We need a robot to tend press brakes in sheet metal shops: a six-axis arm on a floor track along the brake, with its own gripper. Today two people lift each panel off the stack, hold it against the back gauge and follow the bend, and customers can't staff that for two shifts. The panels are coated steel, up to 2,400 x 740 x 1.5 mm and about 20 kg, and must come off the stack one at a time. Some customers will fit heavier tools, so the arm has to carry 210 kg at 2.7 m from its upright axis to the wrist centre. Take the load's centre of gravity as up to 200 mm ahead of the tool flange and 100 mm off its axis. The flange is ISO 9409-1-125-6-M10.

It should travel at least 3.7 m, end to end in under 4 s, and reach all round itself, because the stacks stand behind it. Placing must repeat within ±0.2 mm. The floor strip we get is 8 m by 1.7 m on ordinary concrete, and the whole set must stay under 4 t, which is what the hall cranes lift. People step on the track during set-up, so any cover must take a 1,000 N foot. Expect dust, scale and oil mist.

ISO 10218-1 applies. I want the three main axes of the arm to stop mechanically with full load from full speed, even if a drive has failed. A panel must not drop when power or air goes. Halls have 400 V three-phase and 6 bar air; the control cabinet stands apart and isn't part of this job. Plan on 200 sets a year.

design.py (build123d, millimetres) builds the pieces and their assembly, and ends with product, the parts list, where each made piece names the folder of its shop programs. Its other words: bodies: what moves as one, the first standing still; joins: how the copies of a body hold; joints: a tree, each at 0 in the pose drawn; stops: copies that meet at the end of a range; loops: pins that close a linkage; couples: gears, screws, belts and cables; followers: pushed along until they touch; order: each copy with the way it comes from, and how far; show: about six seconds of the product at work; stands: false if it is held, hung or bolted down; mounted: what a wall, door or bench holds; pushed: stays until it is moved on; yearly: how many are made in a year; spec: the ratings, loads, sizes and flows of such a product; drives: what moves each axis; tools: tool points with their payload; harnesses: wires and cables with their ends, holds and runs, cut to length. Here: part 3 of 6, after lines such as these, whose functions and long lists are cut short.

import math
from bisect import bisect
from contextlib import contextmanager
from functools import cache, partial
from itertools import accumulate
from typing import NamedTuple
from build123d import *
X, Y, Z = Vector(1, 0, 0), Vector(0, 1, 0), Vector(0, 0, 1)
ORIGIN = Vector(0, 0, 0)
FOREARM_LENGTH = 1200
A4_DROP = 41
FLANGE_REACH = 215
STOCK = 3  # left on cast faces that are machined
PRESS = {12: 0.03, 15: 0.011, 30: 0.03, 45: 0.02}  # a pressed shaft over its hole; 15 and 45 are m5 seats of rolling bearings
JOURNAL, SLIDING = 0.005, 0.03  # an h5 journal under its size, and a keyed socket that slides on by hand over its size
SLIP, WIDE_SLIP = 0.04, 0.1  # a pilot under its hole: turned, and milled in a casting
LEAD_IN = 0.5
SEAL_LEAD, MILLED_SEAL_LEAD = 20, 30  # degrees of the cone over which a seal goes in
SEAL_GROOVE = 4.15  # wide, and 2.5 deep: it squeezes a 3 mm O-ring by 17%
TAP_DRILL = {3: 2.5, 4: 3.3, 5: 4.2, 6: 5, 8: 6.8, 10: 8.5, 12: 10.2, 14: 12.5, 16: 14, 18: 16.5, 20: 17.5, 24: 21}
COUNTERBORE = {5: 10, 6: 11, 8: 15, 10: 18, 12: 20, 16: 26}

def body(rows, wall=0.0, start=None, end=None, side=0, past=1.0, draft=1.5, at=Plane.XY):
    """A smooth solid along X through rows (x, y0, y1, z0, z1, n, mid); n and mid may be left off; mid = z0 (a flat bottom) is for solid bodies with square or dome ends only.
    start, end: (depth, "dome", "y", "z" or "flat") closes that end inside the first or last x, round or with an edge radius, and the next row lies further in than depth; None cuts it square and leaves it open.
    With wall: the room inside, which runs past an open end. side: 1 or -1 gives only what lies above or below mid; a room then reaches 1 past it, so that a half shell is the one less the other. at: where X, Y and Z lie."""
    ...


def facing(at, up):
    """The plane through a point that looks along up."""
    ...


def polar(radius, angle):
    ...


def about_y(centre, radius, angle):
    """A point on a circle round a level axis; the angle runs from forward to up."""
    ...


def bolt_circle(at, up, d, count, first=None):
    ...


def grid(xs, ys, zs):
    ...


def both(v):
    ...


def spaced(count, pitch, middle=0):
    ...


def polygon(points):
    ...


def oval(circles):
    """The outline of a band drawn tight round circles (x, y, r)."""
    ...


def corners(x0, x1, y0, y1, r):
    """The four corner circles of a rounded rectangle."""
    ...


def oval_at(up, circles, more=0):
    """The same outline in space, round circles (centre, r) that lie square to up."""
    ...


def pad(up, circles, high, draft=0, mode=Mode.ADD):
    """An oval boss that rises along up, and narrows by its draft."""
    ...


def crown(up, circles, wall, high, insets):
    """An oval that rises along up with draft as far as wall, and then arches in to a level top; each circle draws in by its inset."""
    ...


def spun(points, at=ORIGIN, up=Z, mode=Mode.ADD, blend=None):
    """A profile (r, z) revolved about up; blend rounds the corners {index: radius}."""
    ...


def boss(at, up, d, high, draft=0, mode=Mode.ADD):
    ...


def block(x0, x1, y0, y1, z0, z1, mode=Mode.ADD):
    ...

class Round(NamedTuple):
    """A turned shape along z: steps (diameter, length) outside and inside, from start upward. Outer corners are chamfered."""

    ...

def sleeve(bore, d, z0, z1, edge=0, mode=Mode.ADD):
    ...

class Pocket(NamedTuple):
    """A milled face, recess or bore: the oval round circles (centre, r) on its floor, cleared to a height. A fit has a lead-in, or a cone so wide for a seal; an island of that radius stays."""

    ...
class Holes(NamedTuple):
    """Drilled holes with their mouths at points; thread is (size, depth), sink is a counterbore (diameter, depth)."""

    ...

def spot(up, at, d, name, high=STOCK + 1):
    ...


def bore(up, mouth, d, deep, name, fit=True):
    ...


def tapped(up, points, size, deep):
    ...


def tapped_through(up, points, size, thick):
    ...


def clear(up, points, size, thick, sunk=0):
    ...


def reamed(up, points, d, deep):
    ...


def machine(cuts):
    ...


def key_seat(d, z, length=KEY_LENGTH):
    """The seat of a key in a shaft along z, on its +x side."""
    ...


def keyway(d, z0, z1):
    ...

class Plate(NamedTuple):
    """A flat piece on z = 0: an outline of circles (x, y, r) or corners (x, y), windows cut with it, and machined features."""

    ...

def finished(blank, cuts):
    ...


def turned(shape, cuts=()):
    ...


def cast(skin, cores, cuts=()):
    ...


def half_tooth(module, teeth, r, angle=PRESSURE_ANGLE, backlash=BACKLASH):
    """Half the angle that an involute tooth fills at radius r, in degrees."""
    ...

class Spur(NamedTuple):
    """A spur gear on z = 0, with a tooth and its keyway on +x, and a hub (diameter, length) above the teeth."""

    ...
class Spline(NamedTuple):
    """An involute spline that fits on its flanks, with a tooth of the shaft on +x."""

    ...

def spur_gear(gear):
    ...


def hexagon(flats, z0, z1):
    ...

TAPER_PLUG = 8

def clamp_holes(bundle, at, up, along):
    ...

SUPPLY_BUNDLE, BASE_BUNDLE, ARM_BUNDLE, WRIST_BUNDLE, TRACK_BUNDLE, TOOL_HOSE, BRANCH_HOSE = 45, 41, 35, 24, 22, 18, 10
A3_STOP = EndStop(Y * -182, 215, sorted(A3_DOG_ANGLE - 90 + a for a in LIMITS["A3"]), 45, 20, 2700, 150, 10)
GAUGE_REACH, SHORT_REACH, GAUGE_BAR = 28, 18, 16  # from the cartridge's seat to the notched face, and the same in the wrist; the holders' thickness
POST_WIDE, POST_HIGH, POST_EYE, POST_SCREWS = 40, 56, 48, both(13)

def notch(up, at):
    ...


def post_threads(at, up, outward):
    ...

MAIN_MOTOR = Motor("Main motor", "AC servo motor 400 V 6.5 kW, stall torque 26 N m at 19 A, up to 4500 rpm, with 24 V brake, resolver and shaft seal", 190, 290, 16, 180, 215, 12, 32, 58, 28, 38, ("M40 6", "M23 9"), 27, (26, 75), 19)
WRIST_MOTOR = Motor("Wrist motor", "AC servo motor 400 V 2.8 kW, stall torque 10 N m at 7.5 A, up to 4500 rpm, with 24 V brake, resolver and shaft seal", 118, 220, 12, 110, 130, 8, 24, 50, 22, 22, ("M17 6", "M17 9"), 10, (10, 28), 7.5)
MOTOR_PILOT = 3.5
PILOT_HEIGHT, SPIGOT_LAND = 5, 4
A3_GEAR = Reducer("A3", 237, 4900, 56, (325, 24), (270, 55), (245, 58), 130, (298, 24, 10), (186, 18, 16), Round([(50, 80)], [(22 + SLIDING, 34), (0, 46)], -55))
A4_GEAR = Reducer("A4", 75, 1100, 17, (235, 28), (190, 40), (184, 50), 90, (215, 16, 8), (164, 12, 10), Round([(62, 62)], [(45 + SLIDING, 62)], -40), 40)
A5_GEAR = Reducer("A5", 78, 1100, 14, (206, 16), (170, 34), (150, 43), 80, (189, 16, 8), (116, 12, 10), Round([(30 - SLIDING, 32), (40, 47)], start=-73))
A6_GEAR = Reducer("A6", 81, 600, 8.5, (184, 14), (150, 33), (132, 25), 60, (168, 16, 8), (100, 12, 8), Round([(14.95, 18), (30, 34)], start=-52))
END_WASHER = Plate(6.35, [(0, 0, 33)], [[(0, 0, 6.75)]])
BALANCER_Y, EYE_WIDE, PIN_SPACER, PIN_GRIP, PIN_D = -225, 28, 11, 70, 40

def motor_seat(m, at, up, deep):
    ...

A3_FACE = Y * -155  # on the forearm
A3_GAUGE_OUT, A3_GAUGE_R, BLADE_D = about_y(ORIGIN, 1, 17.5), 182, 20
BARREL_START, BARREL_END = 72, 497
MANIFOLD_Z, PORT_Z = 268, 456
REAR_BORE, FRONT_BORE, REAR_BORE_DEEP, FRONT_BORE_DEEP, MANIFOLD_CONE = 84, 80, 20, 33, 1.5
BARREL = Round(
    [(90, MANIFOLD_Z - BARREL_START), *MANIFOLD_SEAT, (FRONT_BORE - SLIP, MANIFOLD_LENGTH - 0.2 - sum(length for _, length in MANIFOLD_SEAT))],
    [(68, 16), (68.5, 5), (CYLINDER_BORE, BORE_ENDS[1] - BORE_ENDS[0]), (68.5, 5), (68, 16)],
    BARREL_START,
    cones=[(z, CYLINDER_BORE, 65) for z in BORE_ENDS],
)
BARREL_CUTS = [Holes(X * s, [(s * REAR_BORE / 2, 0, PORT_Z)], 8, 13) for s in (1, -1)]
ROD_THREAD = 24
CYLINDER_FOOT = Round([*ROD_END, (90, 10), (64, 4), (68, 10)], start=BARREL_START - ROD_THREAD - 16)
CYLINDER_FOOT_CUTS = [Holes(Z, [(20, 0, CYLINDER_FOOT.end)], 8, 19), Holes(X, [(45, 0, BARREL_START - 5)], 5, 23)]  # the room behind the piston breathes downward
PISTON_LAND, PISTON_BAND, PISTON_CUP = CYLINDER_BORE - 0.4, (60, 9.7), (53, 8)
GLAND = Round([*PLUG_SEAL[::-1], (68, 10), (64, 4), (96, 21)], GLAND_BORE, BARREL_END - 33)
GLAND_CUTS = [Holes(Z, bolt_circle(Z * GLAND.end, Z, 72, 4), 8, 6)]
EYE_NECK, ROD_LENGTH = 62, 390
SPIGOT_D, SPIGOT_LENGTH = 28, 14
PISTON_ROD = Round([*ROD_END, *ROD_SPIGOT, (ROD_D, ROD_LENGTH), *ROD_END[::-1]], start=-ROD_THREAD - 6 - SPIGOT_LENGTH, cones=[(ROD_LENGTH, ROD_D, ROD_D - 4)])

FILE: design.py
PISTON = Round(
    [(PISTON_LAND, 4), PISTON_BAND, (PISTON_LAND, 4.3), PISTON_CUP, (PISTON_LAND, 4.3), PISTON_BAND, (PISTON_LAND, 4)],
    [(24, ROD_THREAD + 6), (SPIGOT_D, SPIGOT_LENGTH)],
    PISTON_ROD.start,
    sharp=24,
    cones=[(0, SPIGOT_D, SPIGOT_D + 2)],
)
PISTON_CUTS = [Holes(-Z, bolt_circle(Z * PISTON.start, Z, 41, 4), 8, 8)]  # a pin spanner tightens it against the rod's eye, to 300 N m
EYE_BEARING = 62


def balancer_eye(circles):
    """An eye about z, with its tapped neck toward +x."""
    wide = EYE_WIDE + 8
    return Plate(wide, circles, cuts=[bore(Z, Z * wide, EYE_BEARING, EYE_WIDE + 4, "bearing seat"), bore(Z, Z * 4, 57, 4.5, "shoulder", False), tapped(X, [(EYE_NECK, 0, wide / 2)], 24, 41)])


REAR_EYE = balancer_eye([(-4, 0, 62), (EYE_NECK - 6, -32, 6), (EYE_NECK - 6, 32, 6)])
ROD_EYE = balancer_eye([(0, 0, 43), (EYE_NECK - 4, -17, 4), (EYE_NECK - 4, 17, 4)])
# Both accumulators stand on top, which is -x, and lean outward to pass the resolver box. Gauge and filling valve hang below.
MANIFOLD_D, MANIFOLD_ROOM, PORT_FACE, ACCUMULATOR_LEAN = 104, 86, 58, 10
ACCUMULATOR_D, ACCUMULATOR_HIGH, ACCUMULATOR_NECK, ACCUMULATOR_WALL = 130, 106, 8, 6
ACCUMULATOR_PORTS = grid([-PORT_FACE], [0], spaced(2, ACCUMULATOR_D + 4, 372))
SERVICE_PORTS = grid([PORT_FACE], [0], [p.Z for p in ACCUMULATOR_PORTS])
MANIFOLD_CUTS = [
    spot(-Z, Z * MANIFOLD_Z, MANIFOLD_D + 6, "rear face"),
    bore(-Z, Z * MANIFOLD_Z, REAR_BORE, REAR_BORE_DEEP + 4, "rear seat")._replace(cone=MANIFOLD_CONE),
    spot(Z, Z * BARREL_END, MANIFOLD_D + 6, "front face"),
    bore(Z, Z * BARREL_END, FRONT_BORE, FRONT_BORE_DEEP + 4, "front seat"),
    *[spot(-X, at, 64, "port face") for at in ACCUMULATOR_PORTS],
    *[spot(X, at, 38, "port face") for at in SERVICE_PORTS],
    tapped_through(-X, ACCUMULATOR_PORTS, 18, PORT_FACE - MANIFOLD_ROOM / 2 + 1),
    tapped_through(X, SERVICE_PORTS, 14, PORT_FACE - MANIFOLD_ROOM / 2 + 1),
]
BALANCER_PIN = Round([(PIN_D - 0.02, PIN_GRIP + PIN_SPACER + EYE_WIDE - 0.5), (50, 8)], start=0.5 - PIN_GRIP - PIN_SPACER - EYE_WIDE, edge=1)
BALANCER_PIN_CUTS = [tapped(-Z, [Z * BALANCER_PIN.start], 12, 24)]
PIN_WASHER = END_WASHER._replace(outline=[(0, 0, 25)])
PIN_COLLAR = Round([(50, PIN_SPACER)], [(PIN_D + 0.2, PIN_SPACER)])


def make_barrel():
    return turned(BARREL, BARREL_CUTS)


def make_cylinder_foot():
    return turned(CYLINDER_FOOT, CYLINDER_FOOT_CUTS)


def make_gland():
    return turned(GLAND, GLAND_CUTS)


def make_piston_rod():
    return turned(PISTON_ROD)


def make_piston():
    return turned(PISTON, PISTON_CUTS)


def make_rear_eye():
    return finished(REAR_EYE.blank(), REAR_EYE.cuts)


def make_rod_eye():
    return finished(ROD_EYE.blank(), ROD_EYE.cuts)


@cache
def manifold_skin():
    r, rear, front = MANIFOLD_D / 2, MANIFOLD_Z - STOCK, BARREL_END + STOCK
    with BuildPart() as part:
        spun([(0, rear), (r - 3, rear), (r, rear + 16), (r, front - 30), (r - 4, front), (0, front)], blend={2: 60, 3: 60})
        for ports, up, d, high in ((ACCUMULATOR_PORTS, -X, 52, 25), (SERVICE_PORTS, X, 26, 20)):
            for at in ports:
                boss(at + up * STOCK, -up, d, high, -20)
    return part.part


@cache
def manifold_cores():
    """The gallery ends in a cone of 20 degrees, which leads the front seat over its O-ring."""
    rear, room, front = REAR_BORE / 2 - STOCK, MANIFOLD_ROOM / 2, FRONT_BORE / 2 - STOCK
    start, end, cone = MANIFOLD_Z + REAR_BORE_DEEP, BARREL_END - FRONT_BORE_DEEP, STOCK / math.tan(math.radians(SEAL_LEAD))
    with BuildPart() as core:
        spun([(0, MANIFOLD_Z - 50), (rear, MANIFOLD_Z - 50), (rear, start - 3), (room, start + 1), (room, end - cone), (front, end + cone), (front, BARREL_END + 50), (0, BARREL_END + 50)])
    return [core.part]


def make_manifold():
    return cast(manifold_skin(), manifold_cores(), MANIFOLD_CUTS)


def make_balancer_pin():
    return turned(BALANCER_PIN, BALANCER_PIN_CUTS)


def make_pin_washer():
    return PIN_WASHER.blank()


def make_pin_collar():
    return turned(PIN_COLLAR)


def make_accumulator():
    r, wall, foot, top = ACCUMULATOR_D / 2, ACCUMULATOR_WALL, ACCUMULATOR_NECK, ACCUMULATOR_NECK + ACCUMULATOR_HIGH
    knuckle = ACCUMULATOR_HIGH / 2 - 2
    with BuildPart() as part:
        spun([(0, foot), (r, foot), (r, top), (0, top)], blend={1: knuckle, 2: knuckle})
        Round([(18, 12), (28, top + 4)], start=-12).turn()
        hexagon(41, 0.5, foot + 3)
        spun([(0, -12), (4, -12), (4, foot + wall), (r - wall, foot + wall), (r - wall, top - wall), (0, top - wall)], mode=Mode.SUBTRACT, blend={3: knuckle - wall, 4: knuckle - wall})
    return part.part


# ---------------------------------------------------------------- Forearm


def on_a4(x):
    return Vector(x, 0, -A4_DROP)


FOREARM_REAR, FOREARM_FRONT, FOREARM_WALL = -185, 754, 13
BULKHEAD = (-124, -92)
A3_MOTOR_AT, DRUM_LEFT = Y * 90, 142
# along the arm, underside, top, right, left, fullness
FOREARM_ROWS = [
    (FOREARM_REAR - STOCK, -205, 150, 148, 100, 5),
    (-60, -204, 158, 144, 126, 4),
    (100, -200, 152, 138, 134, 3),
    (250, -190, 118, 128, 128, 2.6),
    (400, -174, 86, 118, 118, 2.2),
    (550, -162, 73, 114, 114, 2),
    (690, -158, 76, 117, 117, 2),
    (FOREARM_FRONT + STOCK, -158, 76, 117, 117, 2),
]
WRIST_PINION = Spur(2, 30, 16, WRIST_MOTOR.shaft, (40, 18))

PINIONS = {"A4": WRIST_PINION._replace(hub=(40, 36)), "A5": WRIST_PINION, "A6": WRIST_PINION._replace(teeth=36)}
WHEEL_WIDE, WHEEL_GAP = 15, 3
WHEELS = {axis: Spur(2, teeth, WHEEL_WIDE, bore) for axis, teeth, bore in (("A4", 60, 45), ("A5", 60, 29.97), ("A6", 54, 14.99))}  # each 0.02 tight
STAGES = {axis: WHEELS[axis].teeth / PINIONS[axis].teeth for axis in WHEELS}
WHEEL_XS = {axis: FOREARM_REAR + WHEEL_GAP + k * (WHEEL_WIDE + WHEEL_GAP) for axis, k in (("A4", 2), ("A5", 1), ("A6", 0))}
MOTOR_ANGLES = {"A4": 69, "A5": -69, "A6": 180}  # round A4, from the left side upward
MOTOR_SPOTS = {axis: polar(PINIONS[axis].radius + WHEELS[axis].radius, angle) for axis, angle in MOTOR_ANGLES.items()}
REAR_PLANE = facing(on_a4(FOREARM_REAR), X)
PLATE_SCREWS = [(60, 160), (-20, 172), (-105, 155), (-125, 80), (-125, -80), (-100, -135), (-45, -145), (84, 0)]
PLATE_DOWELS = [(-65, 150), (-75, -110)]
# One lug carries both A3 buffers. It passes outside the gauge post, and is notched for the gauge's probe
A3_LUG_R, A3_LUG_INSET, PROBE_NOTCH = 30, 12, -190
A3_LUG = [A3_STOP.by_buffer(side, 0, A3_LUG_INSET) for side in both(1)]  # its upper and its lower end
A3_PLINTH = [*A3_LUG, Vector(60, 0, 118), Vector(95, 0, -95)]  # it ties the lug to the reducer's drum, above and below
FOREARM_GAUGE = A3_FACE + A3_GAUGE_OUT * A3_GAUGE_R
BULKHEAD_HOLE = 50
VALVE_AT, FRONT_CLAMP = Vector(410, 0, 108), Vector(255, 0, 140)
SIDE_CLAMP, FOREARM_EARTH = Vector(-70, 105, 168), FRONT_CLAMP - X * 46
FOREARM_PLUGS = [Vector(-155, 0, 178), Vector(-155, 0, -209)]  # the filler stands on a raised boss
INPUT_PILOT, INPUT_CIRCLE = 120, 156
REAR_POCKETS = [[(-106, -110, 18), (-70, -116, 14), (-32, -172, 14), (-84, -158, 18)], [(-108, 40, 18), (-70, 36, 14), (-32, 90, 14), (-34, 120, 16), (-86, 108, 18)], [(32, 106, 14), (32, 121, 14), (62, 98, 14)]]  # beside the gear room


def forearm_loft(wall=0):
    return body([(x, low, top, -left, right, n, 0) for x, low, top, right, left, n in FOREARM_ROWS], wall, at=Plane(ORIGIN, x_dir=X, z_dir=-Y))


def ridge(circles, left, right):
    """A cast pad with the side view of circles (x, z, r), drafted both ways from y = 0."""
    for way, high in ((Y, left), (-Y, right)):
        pad(way, [((x, 0, z), r) for x, z, r in circles], high, 1.5)


@cache
def forearm_skin():
    with BuildPart() as part:
        add(forearm_loft())
        spun([(0, A3_FACE.Y - STOCK), (164, A3_FACE.Y - STOCK), (168, 0), (164, DRUM_LEFT), (0, DRUM_LEFT)], ORIGIN, Y, blend={3: 12})
        ridge([(at.X, at.Z, A3_LUG_R + 6) for at in A3_PLINTH], 22, STOCK - A3_FACE.Y)
        pad(-Y, [(at + A3_FACE, A3_LUG_R) for at in A3_LUG], A3_FACE.Y - A3_STOP.lug_top + STOCK, 1.5)
        ridge(corners(VALVE_AT.X - 95, VALVE_AT.X + 95, 55, VALVE_AT.Z + STOCK, 8), 34, 34)
        ridge(corners(FOREARM_EARTH.X - 16, FRONT_CLAMP.X + 40, 100, FRONT_CLAMP.Z + STOCK, 8), 22, 22)
        ridge(corners(SIDE_CLAMP.X - 22, SIDE_CLAMP.X + 22, 120, SIDE_CLAMP.Z + 5, 8), 138, 20)
        spun([(0, 0), (27, 0), (29, 40), (0, 40)], FOREARM_PLUGS[0], -Z, blend={1: 7})
        boss(FOREARM_PLUGS[1], Z, 40, 20)
    return part.part


@cache
def forearm_cores():
    with BuildPart() as room:
        add(forearm_loft(FOREARM_WALL))
        block(-300, BULKHEAD[1], -300, 300, -300, 300, Mode.SUBTRACT)
        for circles in REAR_POCKETS:
            pad(-X, [((BULKHEAD[1] + 2, y, z), r) for y, z, r in circles], 73)
        block(FOREARM_FRONT - 34, 900, -300, 300, -300, 300, Mode.SUBTRACT)
        spun([(0, 80), (145, 80), (148, 114), (168, 118), (172, 180), (0, 180)], ORIGIN, -Y, Mode.SUBTRACT)
        pad(Y, [(at + A3_FACE, A3_LUG_R + 6) for at in A3_LUG], 60, 2, Mode.SUBTRACT)
        pad(Y, [((VALVE_AT.X + x, -20, z), r) for x, z, r in corners(-60, 80, 40, 84, 10)], 40)
        boss(Y * 60, Y, 304, 100, -5, Mode.SUBTRACT)
        boss(on_a4(700), X, 104, 160)
        Round([(59, 33), (BULKHEAD_HOLE, 20)], start=BULKHEAD[0] - 6, edge=0).turn(on_a4(0), X)
        lobe = lambda axis, x: (on_a4(x) + Vector(0, *MOTOR_SPOTS[axis]), 45 if axis == "A5" else 37)
        pad(-X, [lobe("A4", BULKHEAD[0] - STOCK), lobe("A5", BULKHEAD[0] - STOCK), (on_a4(BULKHEAD[0] - STOCK) - Y * 2, 66)], 130)
        pad(-X, [lobe("A6", -146), (on_a4(-146), 50)], 111)
        pad(-X, [(lobe("A6", -162)[0], PINIONS["A6"].radius + 6), (on_a4(-162), 52)], 95)
        r, deep = A3_GEAR.spigot[0] / 2 - STOCK, A3_GEAR.spigot[1] - 1
        spun([(0, -50), (r - 2, -50), (r, -STOCK), (r - 2, deep), (21, deep), (21, deep + 18), (16, deep + 18), (16, 150), (30, 160), (30, 260), (0, 260)], A3_FACE, Y)
        spun([(0, STOCK), (136, STOCK), (142, DRUM_LEFT - A3_MOTOR_AT.Y), (140, 100), (0, 100)], A3_MOTOR_AT, Y, blend={1: 5})
    return [room.part]


def top_seat(at, long, wide, name):
    """A level seat, milled from the left with the cutter's side."""
    return Pocket(Y, [(at + Vector(x, -wide / 2, 10), 10) for x in both(long / 2)], wide, name)


FOREARM_CUTS = [
    spot(-Y, A3_FACE, 340, "A3 face"),
    *A3_GEAR.seat(A3_FACE, -Y),
    bore(-Y, A3_FACE + Y * (A3_GEAR.spigot[1] + 2), 47, 8, "input seal seat"),
    Pocket(-Y, [(at + Y * A3_STOP.lug_top, A3_LUG_R + 2) for at in A3_LUG], STOCK + 1, "lug top"),
    *A3_STOP.seat_cuts,
    Pocket(-Y, [(FOREARM_GAUGE + A3_GAUGE_OUT.cross(Y) * s, GAUGE_BAR / 2 + 4) for s in both(POST_WIDE / 2 - 6)], A3_FACE.Y - A3_STOP.lug_top, "gauge seat"),
    Pocket(-Y, [(Y * PROBE_NOTCH + A3_GAUGE_OUT * r, 12) for r in (A3_GAUGE_R, A3_STOP.radius + A3_LUG_R)], PROBE_NOTCH - A3_STOP.lug_top, "way for the probe"),
    post_threads(FOREARM_GAUGE, -Y, A3_GAUGE_OUT),
    spot(Y, A3_MOTOR_AT, 260, "A3 motor face"),
    *motor_seat(MAIN_MOTOR, A3_MOTOR_AT, Y, 22),
    Pocket(-X, [((FOREARM_REAR, y, z), r) for y, z, r in corners(-160, 112, -217, 162, 20)], STOCK + 1, "rear face"),
    spot(-X, on_a4(BULKHEAD[0]), 84, "bulkhead"),
    bore(-X, on_a4(BULKHEAD[0]), 68, 12, "bearing seat"),
    bore(-X, on_a4(BULKHEAD[0] + 12), 62, 10, "seal seat"),
    tapped(-X, [REAR_PLANE.from_local_coords(p) for p in PLATE_SCREWS], 8, 20),
    reamed(-X, [REAR_PLANE.from_local_coords(p) for p in PLATE_DOWELS], 8, 14),
    spot(X, on_a4(FOREARM_FRONT), 250, "front face"),
    bore(X, on_a4(FOREARM_FRONT), INPUT_PILOT, 7, "pilot"),
    tapped(X, bolt_circle(on_a4(FOREARM_FRONT), X, INPUT_CIRCLE, 12), 10, 24),
    top_seat(VALVE_AT, 192, 72, "valve seat"),
    top_seat(FRONT_CLAMP - X * 11, 104, 48, "clamp seat"),
    top_seat(SIDE_CLAMP, 48, 72, "clamp seat"),
    tapped(Z, [VALVE_AT + X * s for s in both(80)] + clamp_holes(ARM_BUNDLE, FRONT_CLAMP, Z, Y) + clamp_holes(WRIST_BUNDLE, SIDE_CLAMP, Z, X), 6, 15),
    tapped(Z, [FOREARM_EARTH], 6, 13),
    Holes(Z, [VALVE_AT], 8, 45),  # vent
    Holes(-Z, [(VALVE_AT.X, 0, -174)], 8, 18),  # weep hole
    tapped(Z, FOREARM_PLUGS[:1], 18, 16)._replace(deep=125),
    tapped(-Z, FOREARM_PLUGS[1:], 18, 16)._replace(deep=75),
]
MOTOR_PLATE_THICK = 20
WRIST_MOTORS_AT = {axis: on_a4(FOREARM_REAR - MOTOR_PLATE_THICK) + Vector(0, *at) for axis, at in MOTOR_SPOTS.items()}
# The motor plate's outer face is z = 0, and its origin lies on A4.
MOTOR_PLATE = Plate(
    MOTOR_PLATE_THICK,
    corners(-152, 100, -165, 192, 55),
    cuts=[
        bore(Z, Z * MOTOR_PLATE_THICK, 32 + SLIDING, 9, "bearing seat"),  # G7
        bore(Z, Z * (MOTOR_PLATE_THICK - 9), 26, 2, "relief", False),
        *[bore(Z, (*at, MOTOR_PLATE_THICK), 2 * PINIONS[axis].radius + 10, MOTOR_PLATE_THICK + 0.5, "pinion hole", False) for axis, at in MOTOR_SPOTS.items()],
        clear(Z, [(*p, MOTOR_PLATE_THICK) for p in PLATE_SCREWS], 8, MOTOR_PLATE_THICK),
        reamed(Z, [(*p, MOTOR_PLATE_THICK) for p in PLATE_DOWELS], 8, 12),
        *[bore(-Z, (*at, 0), WRIST_MOTOR.pilot, MOTOR_PILOT + 1, "motor pilot") for at in MOTOR_SPOTS.values()],
        tapped_through(-Z, [p for at in MOTOR_SPOTS.values() for p in WRIST_MOTOR.holes((*at, 0), Z)], 8, MOTOR_PLATE_THICK),
    ],
)


def make_forearm():
    return cast(forearm_skin(), forearm_cores(), FOREARM_CUTS)


def make_motor_plate():
    return finished(MOTOR_PLATE.blank(), MOTOR_PLATE.cuts)


def make_wrist_pinion():
    return spur_gear(WRIST_PINION)


def make_a4_pinion():
    return spur_gear(PINIONS["A4"])


def make_a6_pinion():
    return spur_gear(PINIONS["A6"])


def make_a4_wheel():
    return spur_gear(WHEELS["A4"])


def make_a5_wheel():
    return spur_gear(WHEELS["A5"])


def make_a6_wheel():
    return spur_gear(WHEELS["A6"])


# The A3 shaft crosses over the wrist shafts; its z is the forearm's y. It is shrunk on the motor, and its keyed tip passes the seal and slides into the reducer.
A3_SHAFT = Round([(22, 34), (30, 118), (50, 62)], [(0, 162), (MAIN_MOTOR.shaft, 52)], -132, 1)
A3_KEY_Y, A3_KEY_LENGTH, A3_KEYWAY = -115, 28, 48
SEAL_TRACK = 14  # so far from their shoulders, the A3 and A4 shafts are hardened for the lips of their seals
A3_SHAFT_CUTS = [key_seat(22, A3_KEY_Y, A3_KEY_LENGTH)]


def make_a3_shaft():
    with BuildPart() as part:
        A3_SHAFT.turn()
        keyway(MAIN_MOTOR.shaft, A3_SHAFT.end - A3_KEYWAY, A3_SHAFT.end)
        machine(A3_SHAFT_CUTS)
    return part.part


A4_FACE = on_a4(880)
INPUT_FLANGE = 20
INPUT_HOUSING = Round([(INPUT_PILOT - WIDE_SLIP, 5), (235, A4_FACE.X - FOREARM_FRONT)], [(100, 5 + INPUT_FLANGE), (A4_GEAR.spigot[0], A4_FACE.X - FOREARM_FRONT - INPUT_FLANGE)], FOREARM_FRONT - 5, 1)
INPUT_HOUSING_CUTS = [
    clear(-Z, bolt_circle(Z * FOREARM_FRONT, Z, INPUT_CIRCLE, 12), 10, INPUT_FLANGE),
    A4_GEAR.seat(Z * A4_FACE.X, Z)[1],
]


def make_input_housing():
    return turned(INPUT_HOUSING, INPUT_HOUSING_CUTS)


# The wrist collar rounds off the forearm's end. It lies on the A4 reducer's flange, at z = 0, under four of its screws, covers the others and carries the gauge cartridge.
COLLAR_LENGTH, COLLAR_STRAIGHT, COLLAR_NOSE, COLLAR_MOUTH, COLLAR_GRIP = 58, 12, 196, 187, 25
COLLAR_PILOT = (A4_GEAR.case_bolts[0] - 2 * A4_GEAR.case_bolts[2] + WIDE_SLIP, 22)
A4_CASE_SCREWS = A4_GEAR.case_holes(ORIGIN, Z)
COLLAR_SCREWS = A4_CASE_SCREWS[2::4]
COVERED_SCREWS = [p for p in A4_CASE_SCREWS if p not in COLLAR_SCREWS]
A4_GAUGE = Vector(-A4_GEAR.output[0] / 2 - SHORT_REACH, 0, 32)
COLLAR_CUTS = [
    spot(-Z, ORIGIN, A4_GEAR.flange[0] + 6, "joint face"),
    bore(-Z, ORIGIN, *COLLAR_PILOT, "pilot"),
    *[bore(-Z, at, 14, 9, "room for a screw head", False) for at in COVERED_SCREWS],
    clear(-Z, COLLAR_SCREWS, 8, COLLAR_GRIP),
    *[Pocket(Z, [(at + at.normalized() * out + Z * COLLAR_GRIP, 7) for out in (0, 10)], COLLAR_LENGTH - COLLAR_GRIP, "screw seat") for at in COLLAR_SCREWS],
    spot(-X, A4_GAUGE, 18, "gauge seat", 8),
    tapped_through(-X, [A4_GAUGE], 8, SHORT_REACH - 1),
]


@cache
def collar_skin():
    r, mouth = A4_GEAR.flange[0] / 2, COLLAR_MOUTH / 2
    lean = Vector(polar(1, 92))
    shoulder = Vector(r, -STOCK) + lean * (COLLAR_STRAIGHT + STOCK)
    with BuildPart() as part:
        with BuildSketch(Plane.XZ):
            with BuildLine():
                Polyline((COLLAR_NOSE / 2, COLLAR_LENGTH), (mouth + 0.7, COLLAR_LENGTH), (mouth - 0.5, -STOCK), (r, -STOCK), shoulder)
                TangentArc(shoulder, (COLLAR_NOSE / 2, COLLAR_LENGTH), tangent=lean)
            make_face()
        revolve(axis=Axis.Z)
    return part.part


def make_wrist_collar():
    return cast(collar_skin(), [], COLLAR_CUTS)


# ---------------------------------------------------------------- Wrist
# Its frame stands on the wrist centre, where two mitre pairs lie one within the other. The large pair turns the A5 reducer.
# The small pair turns a cross shaft, three spur gears under the oval cover, a second cross shaft and a third pair on the A6 reducer.
# All of them run in one sealed room, in 0.4 l of gear oil; shims behind the mitre gears set their backlash.


class Mitre(NamedTuple):
    """A mitre gear with the apex of its cone at the origin, and its back at z = back."""

    module: float
    teeth: int
    face: float
    bore: float
    hub: float
    back: float

    @property
    def front(self):
        cone = self.module * self.teeth / math.sqrt(2)
        return (1 - self.face / cone) * (cone + 1.6 * self.module) / math.sqrt(2)


# A6's peak torque puts 23 N m on the small gears: with a load factor of 1.6, 1320 MPa on the flanks and 480 at the root.
# Three are pressed on, so tight that friction alone carries it. The one on the reducer's input slides on its key, with retaining compound.
LARGE_MITRE, SMALL_MITRE = Mitre(2.5, 24, 10, 30, 46, 58), Mitre(2, 22, 10, 14.98, 26, 33)
MITRE_SEAT, MITRE_SHIM = 16.5, 1
MITRE_FRONT = SMALL_MITRE.back - MITRE_SEAT
A5_INPUT_THREAD = tapped(-Z, [Z * A5_GEAR.input.start], 6, 16)  # the large gear slides on its key, and a screw draws it against the shims


def make_mitre(g):
    cone = g.module * g.teeth / math.sqrt(2)
    inner, teeth = 1 - g.face / cone, g.teeth * math.sqrt(2)
    at = lambda rise, share=1: (share * (cone + rise) / math.sqrt(2), share * (cone - rise) / math.sqrt(2))

    def gap(share):
        def flank(rise, side):
            along, across = polar(cone + rise, side * (180 / teeth - half_tooth(g.module, teeth, cone + rise)))
            r, z = at(along - cone, share)
            return Vector(r, across * share, z)

        left, right = ([flank(rise * g.module, side) for rise in (-1.25, 0, 1.3)] for side in (1, -1))
        return Face(Wire([Edge.make_three_point_arc(*left), Edge.make_line(left[2], right[2]), Edge.make_three_point_arc(*right[::-1]), Edge.make_line(right[0], left[0])]))

    heel, toe = at(-1.6 * g.module), at(-1.6 * g.module, inner)
    with BuildPart() as part:
        spun([(g.bore / 2, toe[1]), toe, at(g.module, inner), at(g.module), heel, (g.hub / 2, heel[1]), (g.hub / 2, g.back), (g.bore / 2, g.back)])
        cutter = loft([gap(inner - 0.05), gap(1.05)], ruled=True, mode=Mode.PRIVATE)
        with PolarLocations(0, g.teeth, 180 / g.teeth):
            add(cutter, mode=Mode.SUBTRACT)
        keyway(round(g.bore), 0, g.back)
    return part.part


WRIST_REAR = X * (A4_FACE.X + A4_GEAR.output[1] - FOREARM_LENGTH)
NEEDLE_WIDE, THRUST_WIDE = 16, 4
# The wrist has two stub shafts of its own. The hollow one runs in a needle bearing just behind its gear, and a ball bearing locates it;
# the solid one runs inside it, between two thrust bearings. The long shafts slide into their sockets, free to grow with the heat.
STUB_BEARING, SOCKET_FLOOR, STUB_FRONT = WRIST_REAR.X + 15, -190, -SMALL_MITRE.back - THRUST_WIDE
STUB_JOURNAL, STUB_SEAT, STUB_BORE = 40, LARGE_MITRE.back + MITRE_SHIM + STUB_FRONT, 20.5
# Their splines run in grease, shut in by a ring in the hollow stub's mouth. At peak torque the flanks bear 15 MPa at most.
A5_SPLINE, A6_SPLINE = Spline(1, 29, 30, 28.3, 14), Spline(0.8, 18, 15, 13, 20)
STUB_NOSE, SPLINE_SEAL, CHIP_GROOVE = 9, (37, 4), 5
A5_TEETH = STUB_BEARING + 11
A5_SOCKET = [
    (SPLINE_SEAL[0], SPLINE_SEAL[1] + 0.5),
    (31, A5_TEETH - STUB_BEARING + STUB_NOSE - SPLINE_SEAL[1] - 0.5),
    (A5_SPLINE.bore, A5_SPLINE.length),
    (31, CHIP_GROOVE),
    (A5_SPLINE.bore, SOCKET_FLOOR - A5_TEETH - A5_SPLINE.length - CHIP_GROOVE),
]
A5_STUB = Round(
    [(42, STUB_NOSE), (45 + PRESS[45], 12), (50, 8), (44, 138), (STUB_JOURNAL - JOURNAL, STUB_FRONT - STUB_BEARING - 158 - STUB_SEAT), (30 + PRESS[30], STUB_SEAT)],
    [*A5_SOCKET, (21, NEEDLE_WIDE + 4), (STUB_BORE, STUB_FRONT - SOCKET_FLOOR - 2 * NEEDLE_WIDE - 4.5), (21, NEEDLE_WIDE + 0.5)],
    STUB_BEARING - STUB_NOSE,
)
A5_STUB_KEY = (STUB_FRONT - STUB_SEAT / 2, 18)
A5_STUB_CUTS = [key_seat(30, *A5_STUB_KEY)]
A6_HEAD, A6_SOCKET = 32, [(A6_SPLINE.bore, A6_SPLINE.length), (16, CHIP_GROOVE), (A6_SPLINE.bore, 1)]
A6_JOURNAL = -MITRE_FRONT - SOCKET_FLOOR + THRUST_WIDE + 0.05
A6_STUB = Round([(26, A6_HEAD), (15 - JOURNAL, A6_JOURNAL)], [*A6_SOCKET, (0, A6_HEAD + A6_JOURNAL - sum(length for _, length in A6_SOCKET))], -MITRE_FRONT - A6_JOURNAL - A6_HEAD)
A6_STUB_KEY = A6_STUB.end - 9
A6_STUB_CUTS = [key_seat(15, A6_STUB_KEY), tapped(Z, [Z * A6_STUB.end], 5, 11)]


SUPPORT_RING, COLLAR = 1, (1, 0.8)  # no lathe takes these lengths, so the collar is only the stock that grinding leaves
SPLINE_NECK, NECK_RADIUS = 14, 2.4  # the hob runs out in it


class LongShaft(NamedTuple):
    """Ground bar or tube along the forearm. What is pressed on its rear seat stops on a support ring against a collar; the front end slides, on a key or a spline."""

    axis: str
    d: int
    bore: float
    start: float
    end: float
    seat: float
    shoulder: float
    needle_seats: float = 0  # so deep in both ends of its bore
    spline: Spline = None

    @property
    def bushes(self):
        """Where each needle bush lies, and the end that it comes from."""
        rear = sorted({self.start + self.needle_seats - NEEDLE_WIDE, self.start}, reverse=True)
        return [*[(z, -Z) for z in rear], (self.end - self.needle_seats, Z)] if self.bore else []

    @property
    def rear_key(self):
        return self.d, WHEEL_XS[self.axis] + WHEEL_WIDE / 2

    @property
    def front_key(self):
        return self.d, self.end - FRONT_KEY / 2 - 3 - NEEDLE_WIDE

    @property
    def neck(self):
        """The ends of its floor."""
        return spaced(2, SPLINE_NECK - 2 * NECK_RADIUS, self.end - self.spline.length - SPLINE_NECK / 2)

    @property
    def cuts(self):
        return [key_seat(*self.rear_key, WHEEL_KEY), *([] if self.spline else [key_seat(*self.front_key, FRONT_KEY)])]

    @property
    def shape(self):
        length, bush = self.end - self.start, (self.bore + 1, self.needle_seats)
        rear = [(self.seat, self.shoulder + SUPPORT_RING - self.start), (self.d + COLLAR[0], COLLAR[1])]
        inside = [bush, (self.bore, length - 2 * self.needle_seats), bush] if self.bore else ()
        return Round([*rear, (self.d - JOURNAL, length - sum(n for _, n in rear))], inside, self.start, 0)

    @property
    def profile(self):
        """The outside, with a lead-in at each end."""
        (r0, z0), *middle, (r1, z1) = self.shape.contour(self.shape.outside, 1)
        return [(r0 - LEAD_IN, z0), (r0, z0 + LEAD_IN), *middle, (r1, z1 - LEAD_IN), (r1 - LEAD_IN, z1)]


WHEEL_KEY, FRONT_KEY = 12, 36
# The A6 shaft runs in three sealed and greased needle bushes in the A5 tube. They hold it straight at both ends,
# so that its first critical speed is 4400 rpm; it turns at 2960 at most.
SHAFTS = {
    "A4": LongShaft("A4", 45, 36, WHEEL_XS["A4"] - 1, A4_FACE.X + 20, 45 + PRESS[45], BULKHEAD[0] + 12, NEEDLE_WIDE),
    "A5": LongShaft("A5", 30, 20, WHEEL_XS["A5"] - 1, FOREARM_LENGTH + A5_TEETH + A5_SPLINE.length, 30 - JOURNAL, WHEEL_XS["A5"] + WHEEL_WIDE, 125, A5_SPLINE),
    "A6": LongShaft("A6", 15, 0, FOREARM_REAR - 9, round(FOREARM_LENGTH + A6_STUB.start + A6_SPLINE.length), 15 + PRESS[15], WHEEL_XS["A6"] + WHEEL_WIDE, spline=A6_SPLINE),
}


def long_shaft(s):
    with BuildPart() as part:
        spun(s.profile + s.shape.contour(s.shape.inside or [(0, s.end - s.start)], -1)[::-1])
        if s.spline:
            revolve(Plane.XZ * oval([(s.spline.neck / 2 + NECK_RADIUS, z, NECK_RADIUS) for z in s.neck]), Axis.Z, mode=Mode.SUBTRACT)
            extrude(Pos(0, 0, s.neck[1]) * s.spline.gear.gaps(), s.end - s.neck[1], dir=Z, mode=Mode.SUBTRACT)
        machine(s.cuts)
    return part.part


def make_a4_shaft():
    return long_shaft(SHAFTS["A4"])


def make_a5_shaft():
    return long_shaft(SHAFTS["A5"])


def make_a6_shaft():
    return long_shaft(SHAFTS["A6"])


def make_split_ring(bore, d, thick):
    with BuildPart() as part:
        sleeve(bore, d, 0, thick)
        block(-d, 0, -1, 1, 0, thick, Mode.SUBTRACT)
    return part.part


def stub_shaft(shape, spline, z, cuts):
    with BuildPart() as part:
        shape.turn()
        spline.socket(z)
        machine(cuts)
    return part.part


def make_a5_stub():
    return stub_shaft(A5_STUB, A5_SPLINE, A5_TEETH, A5_STUB_CUTS)


def make_a6_stub():
    return stub_shaft(A6_STUB, A6_SPLINE, A6_STUB.start, A6_STUB_CUTS)


WRIST_FLANGE = 24
WRIST_SIDE, COVER_THICK, TRUNNION_END = -45, 10, -84
A5_FACE, A5_DRUM, A5_DRUM_END = Y * 100, 115, 136
WEB, WEB_BORE, NOSE_BORE = (-89, -61), 50, 52
# along the wrist, right, left, half height, fullness
NECK_ROWS = [(-256, -68, 68, 68, 2), (-232, -56, 72, 60, 2.3), (-200, -44, 77, 53, 3), (-160, -42, 80, 49, 4), (-80, -42, 80, 49, 4), (-10, -42, 78, 54, 4), (56, -42, 78, 54, 4)]
NECK_ROOM = corners(-28, 64, -35, 35, 24)  # the neck is a closed tube: A4's peak torque gives 12 MPa in its wall
SIDE_BORE, SIDE_RIM, SIDE_SPIGOT = 72, 100, 11
SIDE_SCREWS = bolt_circle(ORIGIN, Z, (SIDE_BORE + SIDE_RIM) / 2, 10)
WRIST_SCREWS = A4_GEAR.output_holes(WRIST_REAR, X)[1:-1]
A5_BUFFERS = [Vector(-165, 15, z) for z in both(53)]  # they are met at 126 degrees
WRIST_PLUGS = [Vector(0, 5, z) for z in both(55)]
A4_NOTCH = Vector(A4_FACE.X + A4_GEAR.flange[1] + A4_GAUGE.Z - FOREARM_LENGTH, -A4_GEAR.output[0] / 2, 0)
A5_NOTCH = about_y(Y * A5_DRUM_END, 110, -22)
NECK_CLAMP = Vector(-210, 12, 60)  # it parts the tool hose's loops for A4 and A5
STUB_RETAINER_SCREWS = bolt_circle(ORIGIN, Z, 78, 4)
STUB_RETAINER = Plate(3.04, [(0, 0, 44.5)], [[(0, 0, 30)], *[[(p.X, p.Y, 2.25)] for p in STUB_RETAINER_SCREWS]])


def outward(at):
    return Z if at.Z > 0 else -Z


@cache
def wrist_skin():
    with BuildPart() as part:
        add(body([(x, right, left, -half, half, n, 0) for x, right, left, half, n in NECK_ROWS], end=(54, "y")))
        boss(WRIST_REAR - X * STOCK, X, A4_GEAR.output[0], WRIST_FLANGE + STOCK + 2)
        boss(Y * (WRIST_SIDE - STOCK), Y, SIDE_RIM, 50)
        spun([(0, 30), (45, 30), (112, 62), (A5_DRUM, 85), (A5_DRUM, A5_DRUM_END + STOCK), (0, A5_DRUM_END + STOCK)], ORIGIN, Y, blend={2: 20})
        boss(X * 30, X, 66, 31)
        pad(Z, [(NECK_CLAMP + Vector(x, y, -14), r) for x, y, r in corners(-36, 23, -17, 17, 6)], 14, 3)
        for at in A5_BUFFERS + WRIST_PLUGS:
            boss(at, -outward(at), 26, 8, -10)
    return part.part


@cache
def wrist_cores():
    with BuildPart() as room:
        boss(WRIST_REAR - X * 50, X, 54, 120)
        pad(X, [((-205, y, z), r) for y, z, r in NECK_ROOM], 205 + WEB[0] - 14)
        boss(X * WEB[0], -X, 54, 20)
        boss(X * (WEB[0] - 5), X, WEB_BORE - 2 * STOCK, 45)
        spun([(0, WEB[1]), (27, WEB[1]), (35, -40), (35, 0), (0, 0)], ORIGIN, X)
        boss(X * 20, X, NOSE_BORE - 2 * STOCK, 65)
        r = SIDE_BORE / 2 - STOCK
        spun([(0, -85), (r, -85), (r, -33), (r + 4, -29), (r + 4, 42), (40, 42), (78, 59), (82, 67), (82, 103), (102, 103), (102, 180), (0, 180)], ORIGIN, Y)
    return [room.part]


WRIST_CUTS = [
    spot(-Y, Y * WRIST_SIDE, SIDE_RIM + 6, "cover face"),
    bore(-Y, Y * WRIST_SIDE, SIDE_BORE, SIDE_SPIGOT + 5, "cover pilot"),
    tapped(-Y, [(p.X, WRIST_SIDE, p.Y) for p in SIDE_SCREWS], 5, 12),
    spot(Y, Y * A5_DRUM_END, 240, "drum rim"),
    bore(Y, Y * A5_DRUM_END, 210, A5_DRUM_END - A5_FACE.Y, "flange room", False),
    *A5_GEAR.seat(A5_FACE, Y),
    notch(Y, A5_NOTCH),
    spot(-X, WRIST_REAR, 200, "A4 face"),
    bore(-X, WRIST_REAR, A4_GEAR.pilot, STUB_BEARING - WRIST_REAR.X, "A4 pilot"),
    bore(-X, X * STUB_BEARING, 68, 12, "bearing seat"),
    bore(-X, X * (STUB_BEARING + 12), 60, 2, "relief", False),
    tapped(-X, [(STUB_BEARING, p.X, p.Y) for p in STUB_RETAINER_SCREWS], 4, 11),
    clear(-X, WRIST_SCREWS, 10, WRIST_FLANGE + 2),
    notch(-Y, A4_NOTCH),
    spot(X, X * 58, 70, "nose"),
    bore(X, X * 58, NOSE_BORE, 36, "cap seat"),
    bore(X, X * WEB[1], WEB_BORE, WEB[1] - WEB[0] + 0.5, "needle bearing seat")._replace(lead_in=False),
    *[tapped(outward(at), [at], 5, 8) for at in A5_BUFFERS],
    tapped(Z, clamp_holes(TOOL_HOSE, NECK_CLAMP, Z, Y), 6, 15),
    *[tapped(outward(at), [at], 14, 12)._replace(deep=21) for at in WRIST_PLUGS],
]


def make_wrist_body():
    return cast(wrist_skin(), wrist_cores(), WRIST_CUTS)


def make_stub_retainer():
    return STUB_RETAINER.blank()


# The trunnion cover shuts the gear room and carries the fork's right cheek, on a roller bearing that floats: the A5 reducer alone locates the fork.
# Its z, like a cross shaft's, runs outward from the apex of the mitre gears.
TRUNNION_D, TRUNNION_BEARING, TRUNNION_SEAL, RETAINER_CIRCLE = 50, (80, 16), (55, 70, 5), 42.5
# Each cross shaft runs in two tapered roller bearings, set by shims under the retainer. At A6's peak torque the inner one takes 3.2 of its 14.6 kN.
CROSS_BEARING, CROSS_SEAT, CROSS_LIP, CROSS_SHIM = (35, 11.75), 47, 3, 0.5
CROSS_FLOOR = -TRUNNION_END - CROSS_SEAT
COVER_GROOVE = 3.5
TRUNNION_COVER = Round(
    [
        (SIDE_BORE - SLIP, COVER_GROOVE),
        (SIDE_BORE - 5, SEAL_GROOVE),
        (SIDE_BORE - SLIP, SIDE_SPIGOT - COVER_GROOVE - SEAL_GROOVE),
        (SIDE_RIM, COVER_THICK),
        (TRUNNION_SEAL[0], WRIST_SIDE - TRUNNION_END - COVER_THICK - TRUNNION_BEARING[1]),
        (TRUNNION_D + 0.02, TRUNNION_BEARING[1]),
    ],
    [(30, CROSS_LIP), (CROSS_BEARING[0], CROSS_SEAT)],
    -WRIST_SIDE - SIDE_SPIGOT,
)
TRUNNION_COVER_CUTS = [clear(Z, [p + Z * (COVER_THICK - WRIST_SIDE) for p in SIDE_SCREWS], 5, COVER_THICK), tapped(Z, bolt_circle(Z * -TRUNNION_END, Z, RETAINER_CIRCLE, 4), 4, 11)]
RETAINER = Plate(3.04, [(0, 0, 28)], [[(0, 0, 14)], *[[(p.X, p.Y, 2.25)] for p in bolt_circle(ORIGIN, Z, RETAINER_CIRCLE, 4)]])
CROSS_GEAR, IDLER_GEAR, CROSS_GEAR_Z = Spur(2, 25, 16, 14.99), Spur(2, 27, 20, 21), 92
CROSS_COLLAR = CROSS_SEAT - 2 * CROSS_BEARING[1] - CROSS_SHIM
CROSS_INNER = CROSS_FLOOR + CROSS_BEARING[1]
CROSS_SHAFT = Round([(15 + PRESS[15], CROSS_INNER - MITRE_FRONT), (20, CROSS_COLLAR), (15 + PRESS[15], CROSS_GEAR_Z + CROSS_GEAR.wide - 0.25 - CROSS_INNER - CROSS_COLLAR)], start=MITRE_FRONT)
CROSS_KEYS = (CROSS_SHAFT.start + 9, CROSS_GEAR_Z + 7.25)
CROSS_SHAFT_CUTS = [*[key_seat(15, z) for z in CROSS_KEYS], tapped(Z, [Z * CROSS_SHAFT.end], 5, 11), tapped(-Z, [Z * CROSS_SHAFT.start], 5, 11)]
# The idler's pin is pressed into the tilting housing, and its other end stands in the oval cover.
IDLER_COLLAR = 3.9
IDLER_PIN = Round([(12 + PRESS[12], 18), (15 - JOURNAL, 36)], start=-18)


def make_trunnion_cover():
    return turned(TRUNNION_COVER, TRUNNION_COVER_CUTS)


def make_retainer():
    return RETAINER.blank()


def make_cross_shaft():
    return turned(CROSS_SHAFT, CROSS_SHAFT_CUTS)


def make_cross_gear():
    return spur_gear(CROSS_GEAR)


def make_idler_gear():
    return spur_gear(IDLER_GEAR)


def make_idler_pin():
    return turned(IDLER_PIN)


# ---------------------------------------------------------------- Tilting housing and flange

A6_FACE, HEAD_D = X * 172, 184
CHEEK_INNER, CHEEK_OUTER = -64, -116
LEFT_CHEEK = A5_FACE.Y + A5_GEAR.output[1]
IDLER_AT = X * (CROSS_GEAR.radius + IDLER_GEAR.radius)
CROSS_AT = IDLER_AT * 2
OVAL = [(-4, 0, 92), (98, 0, 70)]
SPUR_ROOM = [(x, z, r - 20) for x, z, r in OVAL]
OVAL_PLUG, MITRE_ROOM = (-16, 0), 53
HEAD_PLUG_UP = about_y(ORIGIN, 1, 125)
HEAD_PLUG = CROSS_AT + Y * 8 + HEAD_PLUG_UP * 32
OVAL_SCREWS = [(x, s * z) for x, z in ((-75, 41), (0, 82), (76, 66), (146, 36)) for s in (1, -1)]
CHEEK_SCREWS = [(x, z) for x, high in ((135, 25), (135, 48), (158, 22), (158, 45)) for z in both(high)]
CHEEK_DOWELS = [(146, z) for z in both(9)]
# The bridge flows from the oval cheek through the A6 barrel to the driven cheek: across the fork, rear, front, half height, corner
BRIDGE_ROWS = [(-80, 118, 162, 44, 19), (-45, 124, 169, 74, 19), (0, 130, 170, 86, 16), (55, 126, 171, 84, 18), (105, 121, 174, 75, 23), (LEFT_CHEEK + STOCK, 120, 175, 70, 24)]
A6_MARK_UP = Vector(0, *polar(1, -90))
TORQUE_PIN = A6_FACE + Vector(-1, 112, 0)  # it keeps the rotary feed-through's ring from turning


def bridge_section(y, rear, front, half, corner):
    draft = (half - corner) * math.tan(math.radians(2))
    circles = [*corners(rear + draft, front - draft, *both(half), corner), (rear + corner, 0, corner), (front - corner, 0, corner)]
    return oval_at(Y, [((x, y, z), r) for x, z, r in circles]).face()


@cache
def head_skin():
    edge = 12
    outline = lambda y, inset=0: [((x, y, z), r - inset) for x, z, r in OVAL]
    with BuildPart() as part:
        pad(-Y, outline(CHEEK_INNER), CHEEK_INNER - CHEEK_OUTER + STOCK)
        fillet(part.edges().group_by(Axis.Y)[-1], edge)
        draft = extrude(Plane.YZ * polygon([(CHEEK_INNER - 1, -140), (CHEEK_INNER + 1.5, 0), (CHEEK_INNER - 1, 140)]), 200, both=True, mode=Mode.PRIVATE)
        add(draft & extrude(oval_at(Y, outline(CHEEK_INNER, edge)), 2, dir=Y, mode=Mode.PRIVATE))
        spun([(0, 102), (28, 102), (HEAD_D / 2, 135), (HEAD_D / 2, A6_FACE.X + STOCK), (0, A6_FACE.X + STOCK)], ORIGIN, X, blend={2: 14})
        spun([(0, -70), (32, -70), (32, 34), (0, 34)], CROSS_AT, Y, blend={2: 10})
        loft([bridge_section(*row) for row in BRIDGE_ROWS])
    return part.part


@cache
def head_cores():
    with BuildPart() as room:
        pad(Y, [((x, CROSS_LIP - CROSS_FLOOR, 0), 24.5) for x in (CROSS_AT.X, 150)], 60)
        pad(Y, [((x, CROSS_LIP - CROSS_FLOOR, 0), MITRE_ROOM / 2) for x in (CROSS_AT.X, 150)], 30)
        boss(CROSS_AT + X * 10, X, MITRE_ROOM + 1, 30)
        boss(X * 140, X, A6_GEAR.spigot[0] - 2 * STOCK, 90)
    with BuildPart() as spur_room:
        pad(-Y, [((x, TRUNNION_END - STOCK, z), r - STOCK) for x, z, r in SPUR_ROOM], 80)
    return [room.part, spur_room.part]

HEAD_CUTS = [
    Pocket(-Y, [((x, CHEEK_OUTER, z), r + 4) for x, z, r in OVAL], STOCK + 1, "cover face"),
    Pocket(-Y, [((x, TRUNNION_END, z), r) for x, z, r in SPUR_ROOM], TRUNNION_END - CHEEK_OUTER, "spur gear room"),
    bore(-Y, Y * TRUNNION_END, *TRUNNION_BEARING, "trunnion bearing seat"),
    bore(-Y, Y * (TRUNNION_END + TRUNNION_BEARING[1]), TRUNNION_SEAL[1], 6.5, "seal seat"),
    bore(-Y, CROSS_AT + Y * TRUNNION_END, CROSS_BEARING[0], CROSS_SEAT, "bearing seat"),
    bore(-Y, CROSS_AT - Y * CROSS_FLOOR, 30, CROSS_LIP + 1, "shoulder", False),
    tapped(-Y, bolt_circle(CROSS_AT + Y * TRUNNION_END, -Y, RETAINER_CIRCLE, 4), 4, 11),
    reamed(-Y, [IDLER_AT + Y * TRUNNION_END], 12, 24),
    tapped(-Y, [(x, CHEEK_OUTER, z) for x, z in OVAL_SCREWS], 6, 14),
    Pocket(Y, [((x, LEFT_CHEEK, z), r) for x, z, r in corners(114, 180, *both(BRIDGE_ROWS[-1][3] + 6), 12)], STOCK + 1, "cheek seat"),
    tapped(Y, [(x, LEFT_CHEEK, z) for x, z in CHEEK_SCREWS], 12, 25),
    reamed(Y, [(x, LEFT_CHEEK, z) for x, z in CHEEK_DOWELS], 10, 17),
    spot(X, A6_FACE, HEAD_D + 6, "A6 face"),
    *A6_GEAR.seat(A6_FACE, X),
    spot(X, TORQUE_PIN, 20, "pin seat"),
    reamed(X, [TORQUE_PIN], 10, 17),
    notch(A6_MARK_UP, A6_FACE - X * 6 + A6_MARK_UP * (HEAD_D / 2)),
    tapped_through(HEAD_PLUG_UP, [HEAD_PLUG], 14, TAPER_PLUG + 1),
]
# Cover and driven cheek are crowned castings, with their joint faces on z = 0 and all screw heads sunk.
OVAL_HIGH, OVAL_INSET, OVAL_GRIP, OVAL_WALL = 26, 50, 6, 8
OVAL_HOLLOWS = [[(-12, -28, 26), (-12, 28, 26), (2, -28, 26), (2, 28, 26)], [(104, -12, 26), (104, 12, 26)]]  # beside the idler's boss
OVAL_COVER_CUTS = [
    Pocket(-Z, [((x, y, 0), r + 4) for x, y, r in OVAL], STOCK + 1, "joint face"),
    bore(-Z, IDLER_AT, 15 + SLIDING, 4.5, "pin seat"),
    clear(-Z, [(*p, 0) for p in OVAL_SCREWS], 6, OVAL_GRIP),
    *[spot(Z, (*p, OVAL_GRIP), COUNTERBORE[6], "screw seat", OVAL_HIGH - OVAL_GRIP) for p in OVAL_SCREWS],
    tapped_through(Z, [(*OVAL_PLUG, OVAL_HIGH)], 14, OVAL_HIGH),
]
FORK_OUTLINE = [(0, 0, A5_DRUM), *corners(*BRIDGE_ROWS[-1][1:3], *both(BRIDGE_ROWS[-1][3]), BRIDGE_ROWS[-1][4])[2:]]
FORK_HIGH, FORK_INSETS, FORK_GRIP, FORK_EYE = 32, (40, 16, 16), 14, 62
HUB_CAP_D, HUB_CAP_RIM = 140, 7
FORK_GAUGE = Vector(A5_NOTCH.X, -A5_NOTCH.Z, A5_DRUM_END + GAUGE_REACH + 1 - LEFT_CHEEK)
FORK_CLAMP = Vector(92, 0, FORK_HIGH - 2)
FORK_CHEEK_CUTS = [
    Pocket(-Z, [((x, y, 0), r + 4) for x, y, r in FORK_OUTLINE], STOCK + 1, "joint face"),
    bore(-Z, ORIGIN, A5_GEAR.pilot, PILOT_HEIGHT + 1, "A5 pilot"),
    reamed(-Z, [(*p, 0) for p in CHEEK_DOWELS], 10, 16),
    clear(-Z, A5_GEAR.output_holes(ORIGIN, Z), 10, FORK_GRIP + STOCK),
    clear(-Z, [(*p, 0) for p in CHEEK_SCREWS], 12, FORK_GRIP),
    bore(Z, Z * FORK_HIGH, HUB_CAP_D, HUB_CAP_RIM, "cap seat"),
    spot(Z, Z * FORK_GRIP, HUB_CAP_D - 4, "screw seats", FORK_HIGH - HUB_CAP_RIM - FORK_GRIP),
    *[spot(Z, (*p, FORK_GRIP), COUNTERBORE[12], "screw seat", FORK_HIGH - FORK_GRIP) for p in CHEEK_SCREWS],
    spot(Z, FORK_GAUGE, 22, "gauge seat", FORK_HIGH - FORK_GAUGE.Z),
    tapped_through(Z, [FORK_GAUGE], 8, FORK_GAUGE.Z),
    Pocket(Z, [(FORK_CLAMP + Vector(x, y), r) for x, y, r in corners(-18, 18, -24, 24, 7)], FORK_HIGH - FORK_CLAMP.Z, "clamp seat"),
    tapped(Z, clamp_holes(TOOL_HOSE, FORK_CLAMP, Z, X), 6, 13),
]
# ISO 9409-1-125-6-M10: pilot 160, bore 80 H7, dowel 10 H7
FLANGE_THICK, FLANGE_CIRCLE = FLANGE_REACH - A6_FACE.X - A6_GEAR.output[1], 125
TOOL_FLANGE = Round([(160 - SLIP, FLANGE_THICK)], [(A6_GEAR.pilot, FLANGE_THICK - 8), (80, 8)], edge=1)
FLANGE_DOWEL = polar(FLANGE_CIRCLE / 2, 0)
A6_NOTCH_UP = Vector(A6_MARK_UP.Y, A6_MARK_UP.Z)
TOOL_FLANGE_CUTS = [
    clear(Z, A6_GEAR.output_holes(Z * FLANGE_THICK, Z), 8, FLANGE_THICK, 9),
    tapped_through(Z, bolt_circle(Z * FLANGE_THICK, Z, FLANGE_CIRCLE, 6), 10, FLANGE_THICK),
    reamed(Z, [(*FLANGE_DOWEL, FLANGE_THICK)], 10, 11),
    notch(A6_NOTCH_UP, A6_NOTCH_UP * 80 + Z * 4),
]


def make_tilting_housing():
    return cast(head_skin(), head_cores(), HEAD_CUTS)


@cache
def oval_cover_skin():
    with BuildPart() as part:
        crown(Z, [((x, y, -STOCK), r) for x, y, r in OVAL], 6, OVAL_HIGH + STOCK, [OVAL_INSET] * 2)
    return part.part


@cache
def oval_cover_cores():
    with BuildPart() as rooms:
        for hollow in OVAL_HOLLOWS:
            mouth = [((x, y, -STOCK - 1), r) for x, y, r in hollow]
            pad(Z, mouth, OVAL_HIGH + STOCK + 1 - OVAL_WALL, 20)
            pad(-Z, mouth, 25, 5)
    return rooms.solids()


def make_oval_cover():
    return cast(oval_cover_skin(), oval_cover_cores(), OVAL_COVER_CUTS)


@cache
def fork_cheek_skin():
    r, floor = HUB_CAP_D / 2 - 2 - STOCK, FORK_GRIP + STOCK
    with BuildPart() as part:
        crown(Z, [((x, y, -STOCK), size) for x, y, size in FORK_OUTLINE], 10, FORK_HIGH + STOCK, FORK_INSETS)
        spun([(0, floor), (r - 1, floor), (r + 1, FORK_HIGH + 1), (0, FORK_HIGH + 1)], mode=Mode.SUBTRACT, blend={1: 4})
    return part.part


@cache
def fork_cheek_cores():
    """The pilot with its stock, and behind it a rib that the mill's clamps bear on."""
    r, rib = A5_GEAR.pilot / 2 - STOCK, FORK_GRIP - 3
    with BuildPart() as core:
        spun([(0, -40), (r - 1, -40), (r, -STOCK), (r - 0.5, rib), (FORK_EYE / 2, rib), (FORK_EYE / 2 - 1, 50), (0, 50)])
    return [core.part]


def make_fork_cheek():
    return cast(fork_cheek_skin(), fork_cheek_cores(), FORK_CHEEK_CUTS)


def make_hub_cap():
    r, dome = HUB_CAP_D / 2 + 0.15, 5
    with BuildPart() as part:
        with BuildSketch(Plane.XZ):
            with BuildLine():
                Polyline((r, HUB_CAP_RIM), (r, LEAD_IN), (r - LEAD_IN, 0), (r - 3, 0), (r - 3, HUB_CAP_RIM - 1.5))
                TangentArc((0, HUB_CAP_RIM + dome), (r, HUB_CAP_RIM), tangent=(1, 0))
                TangentArc((0, HUB_CAP_RIM + dome - 2), (r - 3, HUB_CAP_RIM - 1.5), tangent=(1, 0))
                Line((0, HUB_CAP_RIM + dome - 2), (0, HUB_CAP_RIM + dome))
            make_face()
        revolve(axis=Axis.Z)
    return part.part


def make_tool_flange():
    return turned(TOOL_FLANGE, TOOL_FLANGE_CUTS)


# ---------------------------------------------------------------- Gripper
# Its frame stands on the flange, with x along the beam and z toward the panel.

# A rotary feed-through between flange and adapter takes air and signals across A6, so no hose winds round it.
# Its rotor has the flange's ISO 9409-1-125 pattern on both sides
SWIVEL_HIGH, SWIVEL_D, SWIVEL_RACE = 36, 204, 176
SWIVEL_RING = (-28, 15.5)  # from and to
SWIVEL_INLETS = grid([SWIVEL_D / 2 + 2], spaced(4, 22), [-6])
SWIVEL_OUTLETS, OUTLET_Z = {"air": 24, "signal": 42}, 23.5  # degrees to each side of +y
ADAPTER_THICK, ADAPTER_RECESS = 25, 5
BAR_LENGTH, BAR_SIZE, BAR_WALL, BAR_CORNER = 1760, 80, 8, 9
BAR_Z = SWIVEL_HIGH + ADAPTER_THICK - ADAPTER_RECESS
ARM_XS, ARM_LENGTH, ARM_WIDE, ARM_HIGH = spaced(5, 415), 450, 50, 30
CUP_YS, CUP_HIGH, CUP_D = spaced(3, 190), 70, 80
ARM_Z = BAR_Z + BAR_SIZE
PANEL_Z = ARM_Z + ARM_HIGH + CUP_HIGH
ADAPTER_SCREWS = grid((-141, -116, 116, 141), both(22), [0])
ARM_SCREWS = [Vector(16, 22, 0), Vector(-16, -22, 0)]
ARM_PORT = Vector(0, -75, 0)
EJECTOR_XS = both(620)
BRANCH_CLAMPS = grid(both(310), [BAR_SIZE / 2], [BAR_SIZE / 2])
ADAPTER = Plate(
    ADAPTER_THICK,
    [*corners(-155, 155, -42, 42, 10), (0, -2, 88), (0, 2, 88)],
    cuts=[
        bore(-Z, ORIGIN, 160 + WIDE_SLIP - SLIP, ADAPTER_RECESS, "flange pilot"),  # F8
        reamed(-Z, [(*FLANGE_DOWEL, ADAPTER_RECESS)], 10, 12),
        clear(Z, bolt_circle(Z * ADAPTER_THICK, Z, FLANGE_CIRCLE, 6), 10, ADAPTER_THICK, 10.5),
        clear(-Z, ADAPTER_SCREWS, 8, ADAPTER_THICK, 9),
    ],
)
BAR_CUTS = [
    tapped_through(-Z, ADAPTER_SCREWS, 8, BAR_WALL),
    tapped_through(Z, [p + Vector(x, 0, BAR_SIZE) for x in ARM_XS for p in ARM_SCREWS], 8, BAR_WALL),
    tapped_through(-Z, [Vector(x + s, 0, 0) for x in EJECTOR_XS for s in both(30)], 6, BAR_WALL),
    tapped_through(Y, [p for at in BRANCH_CLAMPS for p in clamp_holes(BRANCH_HOSE, at, Y, X)], 6, BAR_WALL),
]
# The cross arm's bore leads the vacuum from its port to the three cups
ARM_BORE = TAP_DRILL[10]
CROSS_ARM_CUTS = [
    clear(Z, [p + Z * ARM_HIGH for p in ARM_SCREWS], 8, ARM_HIGH),
    tapped(Z, grid([0], CUP_YS, [ARM_HIGH]), 12, 15)._replace(deep=18),
    tapped(-Z, [ARM_PORT], 10, 12)._replace(deep=16),
    *[tapped(Y * s, [(0, s * ARM_LENGTH / 2, ARM_HIGH / 2)], 10, 13) for s in (1, -1)],
]
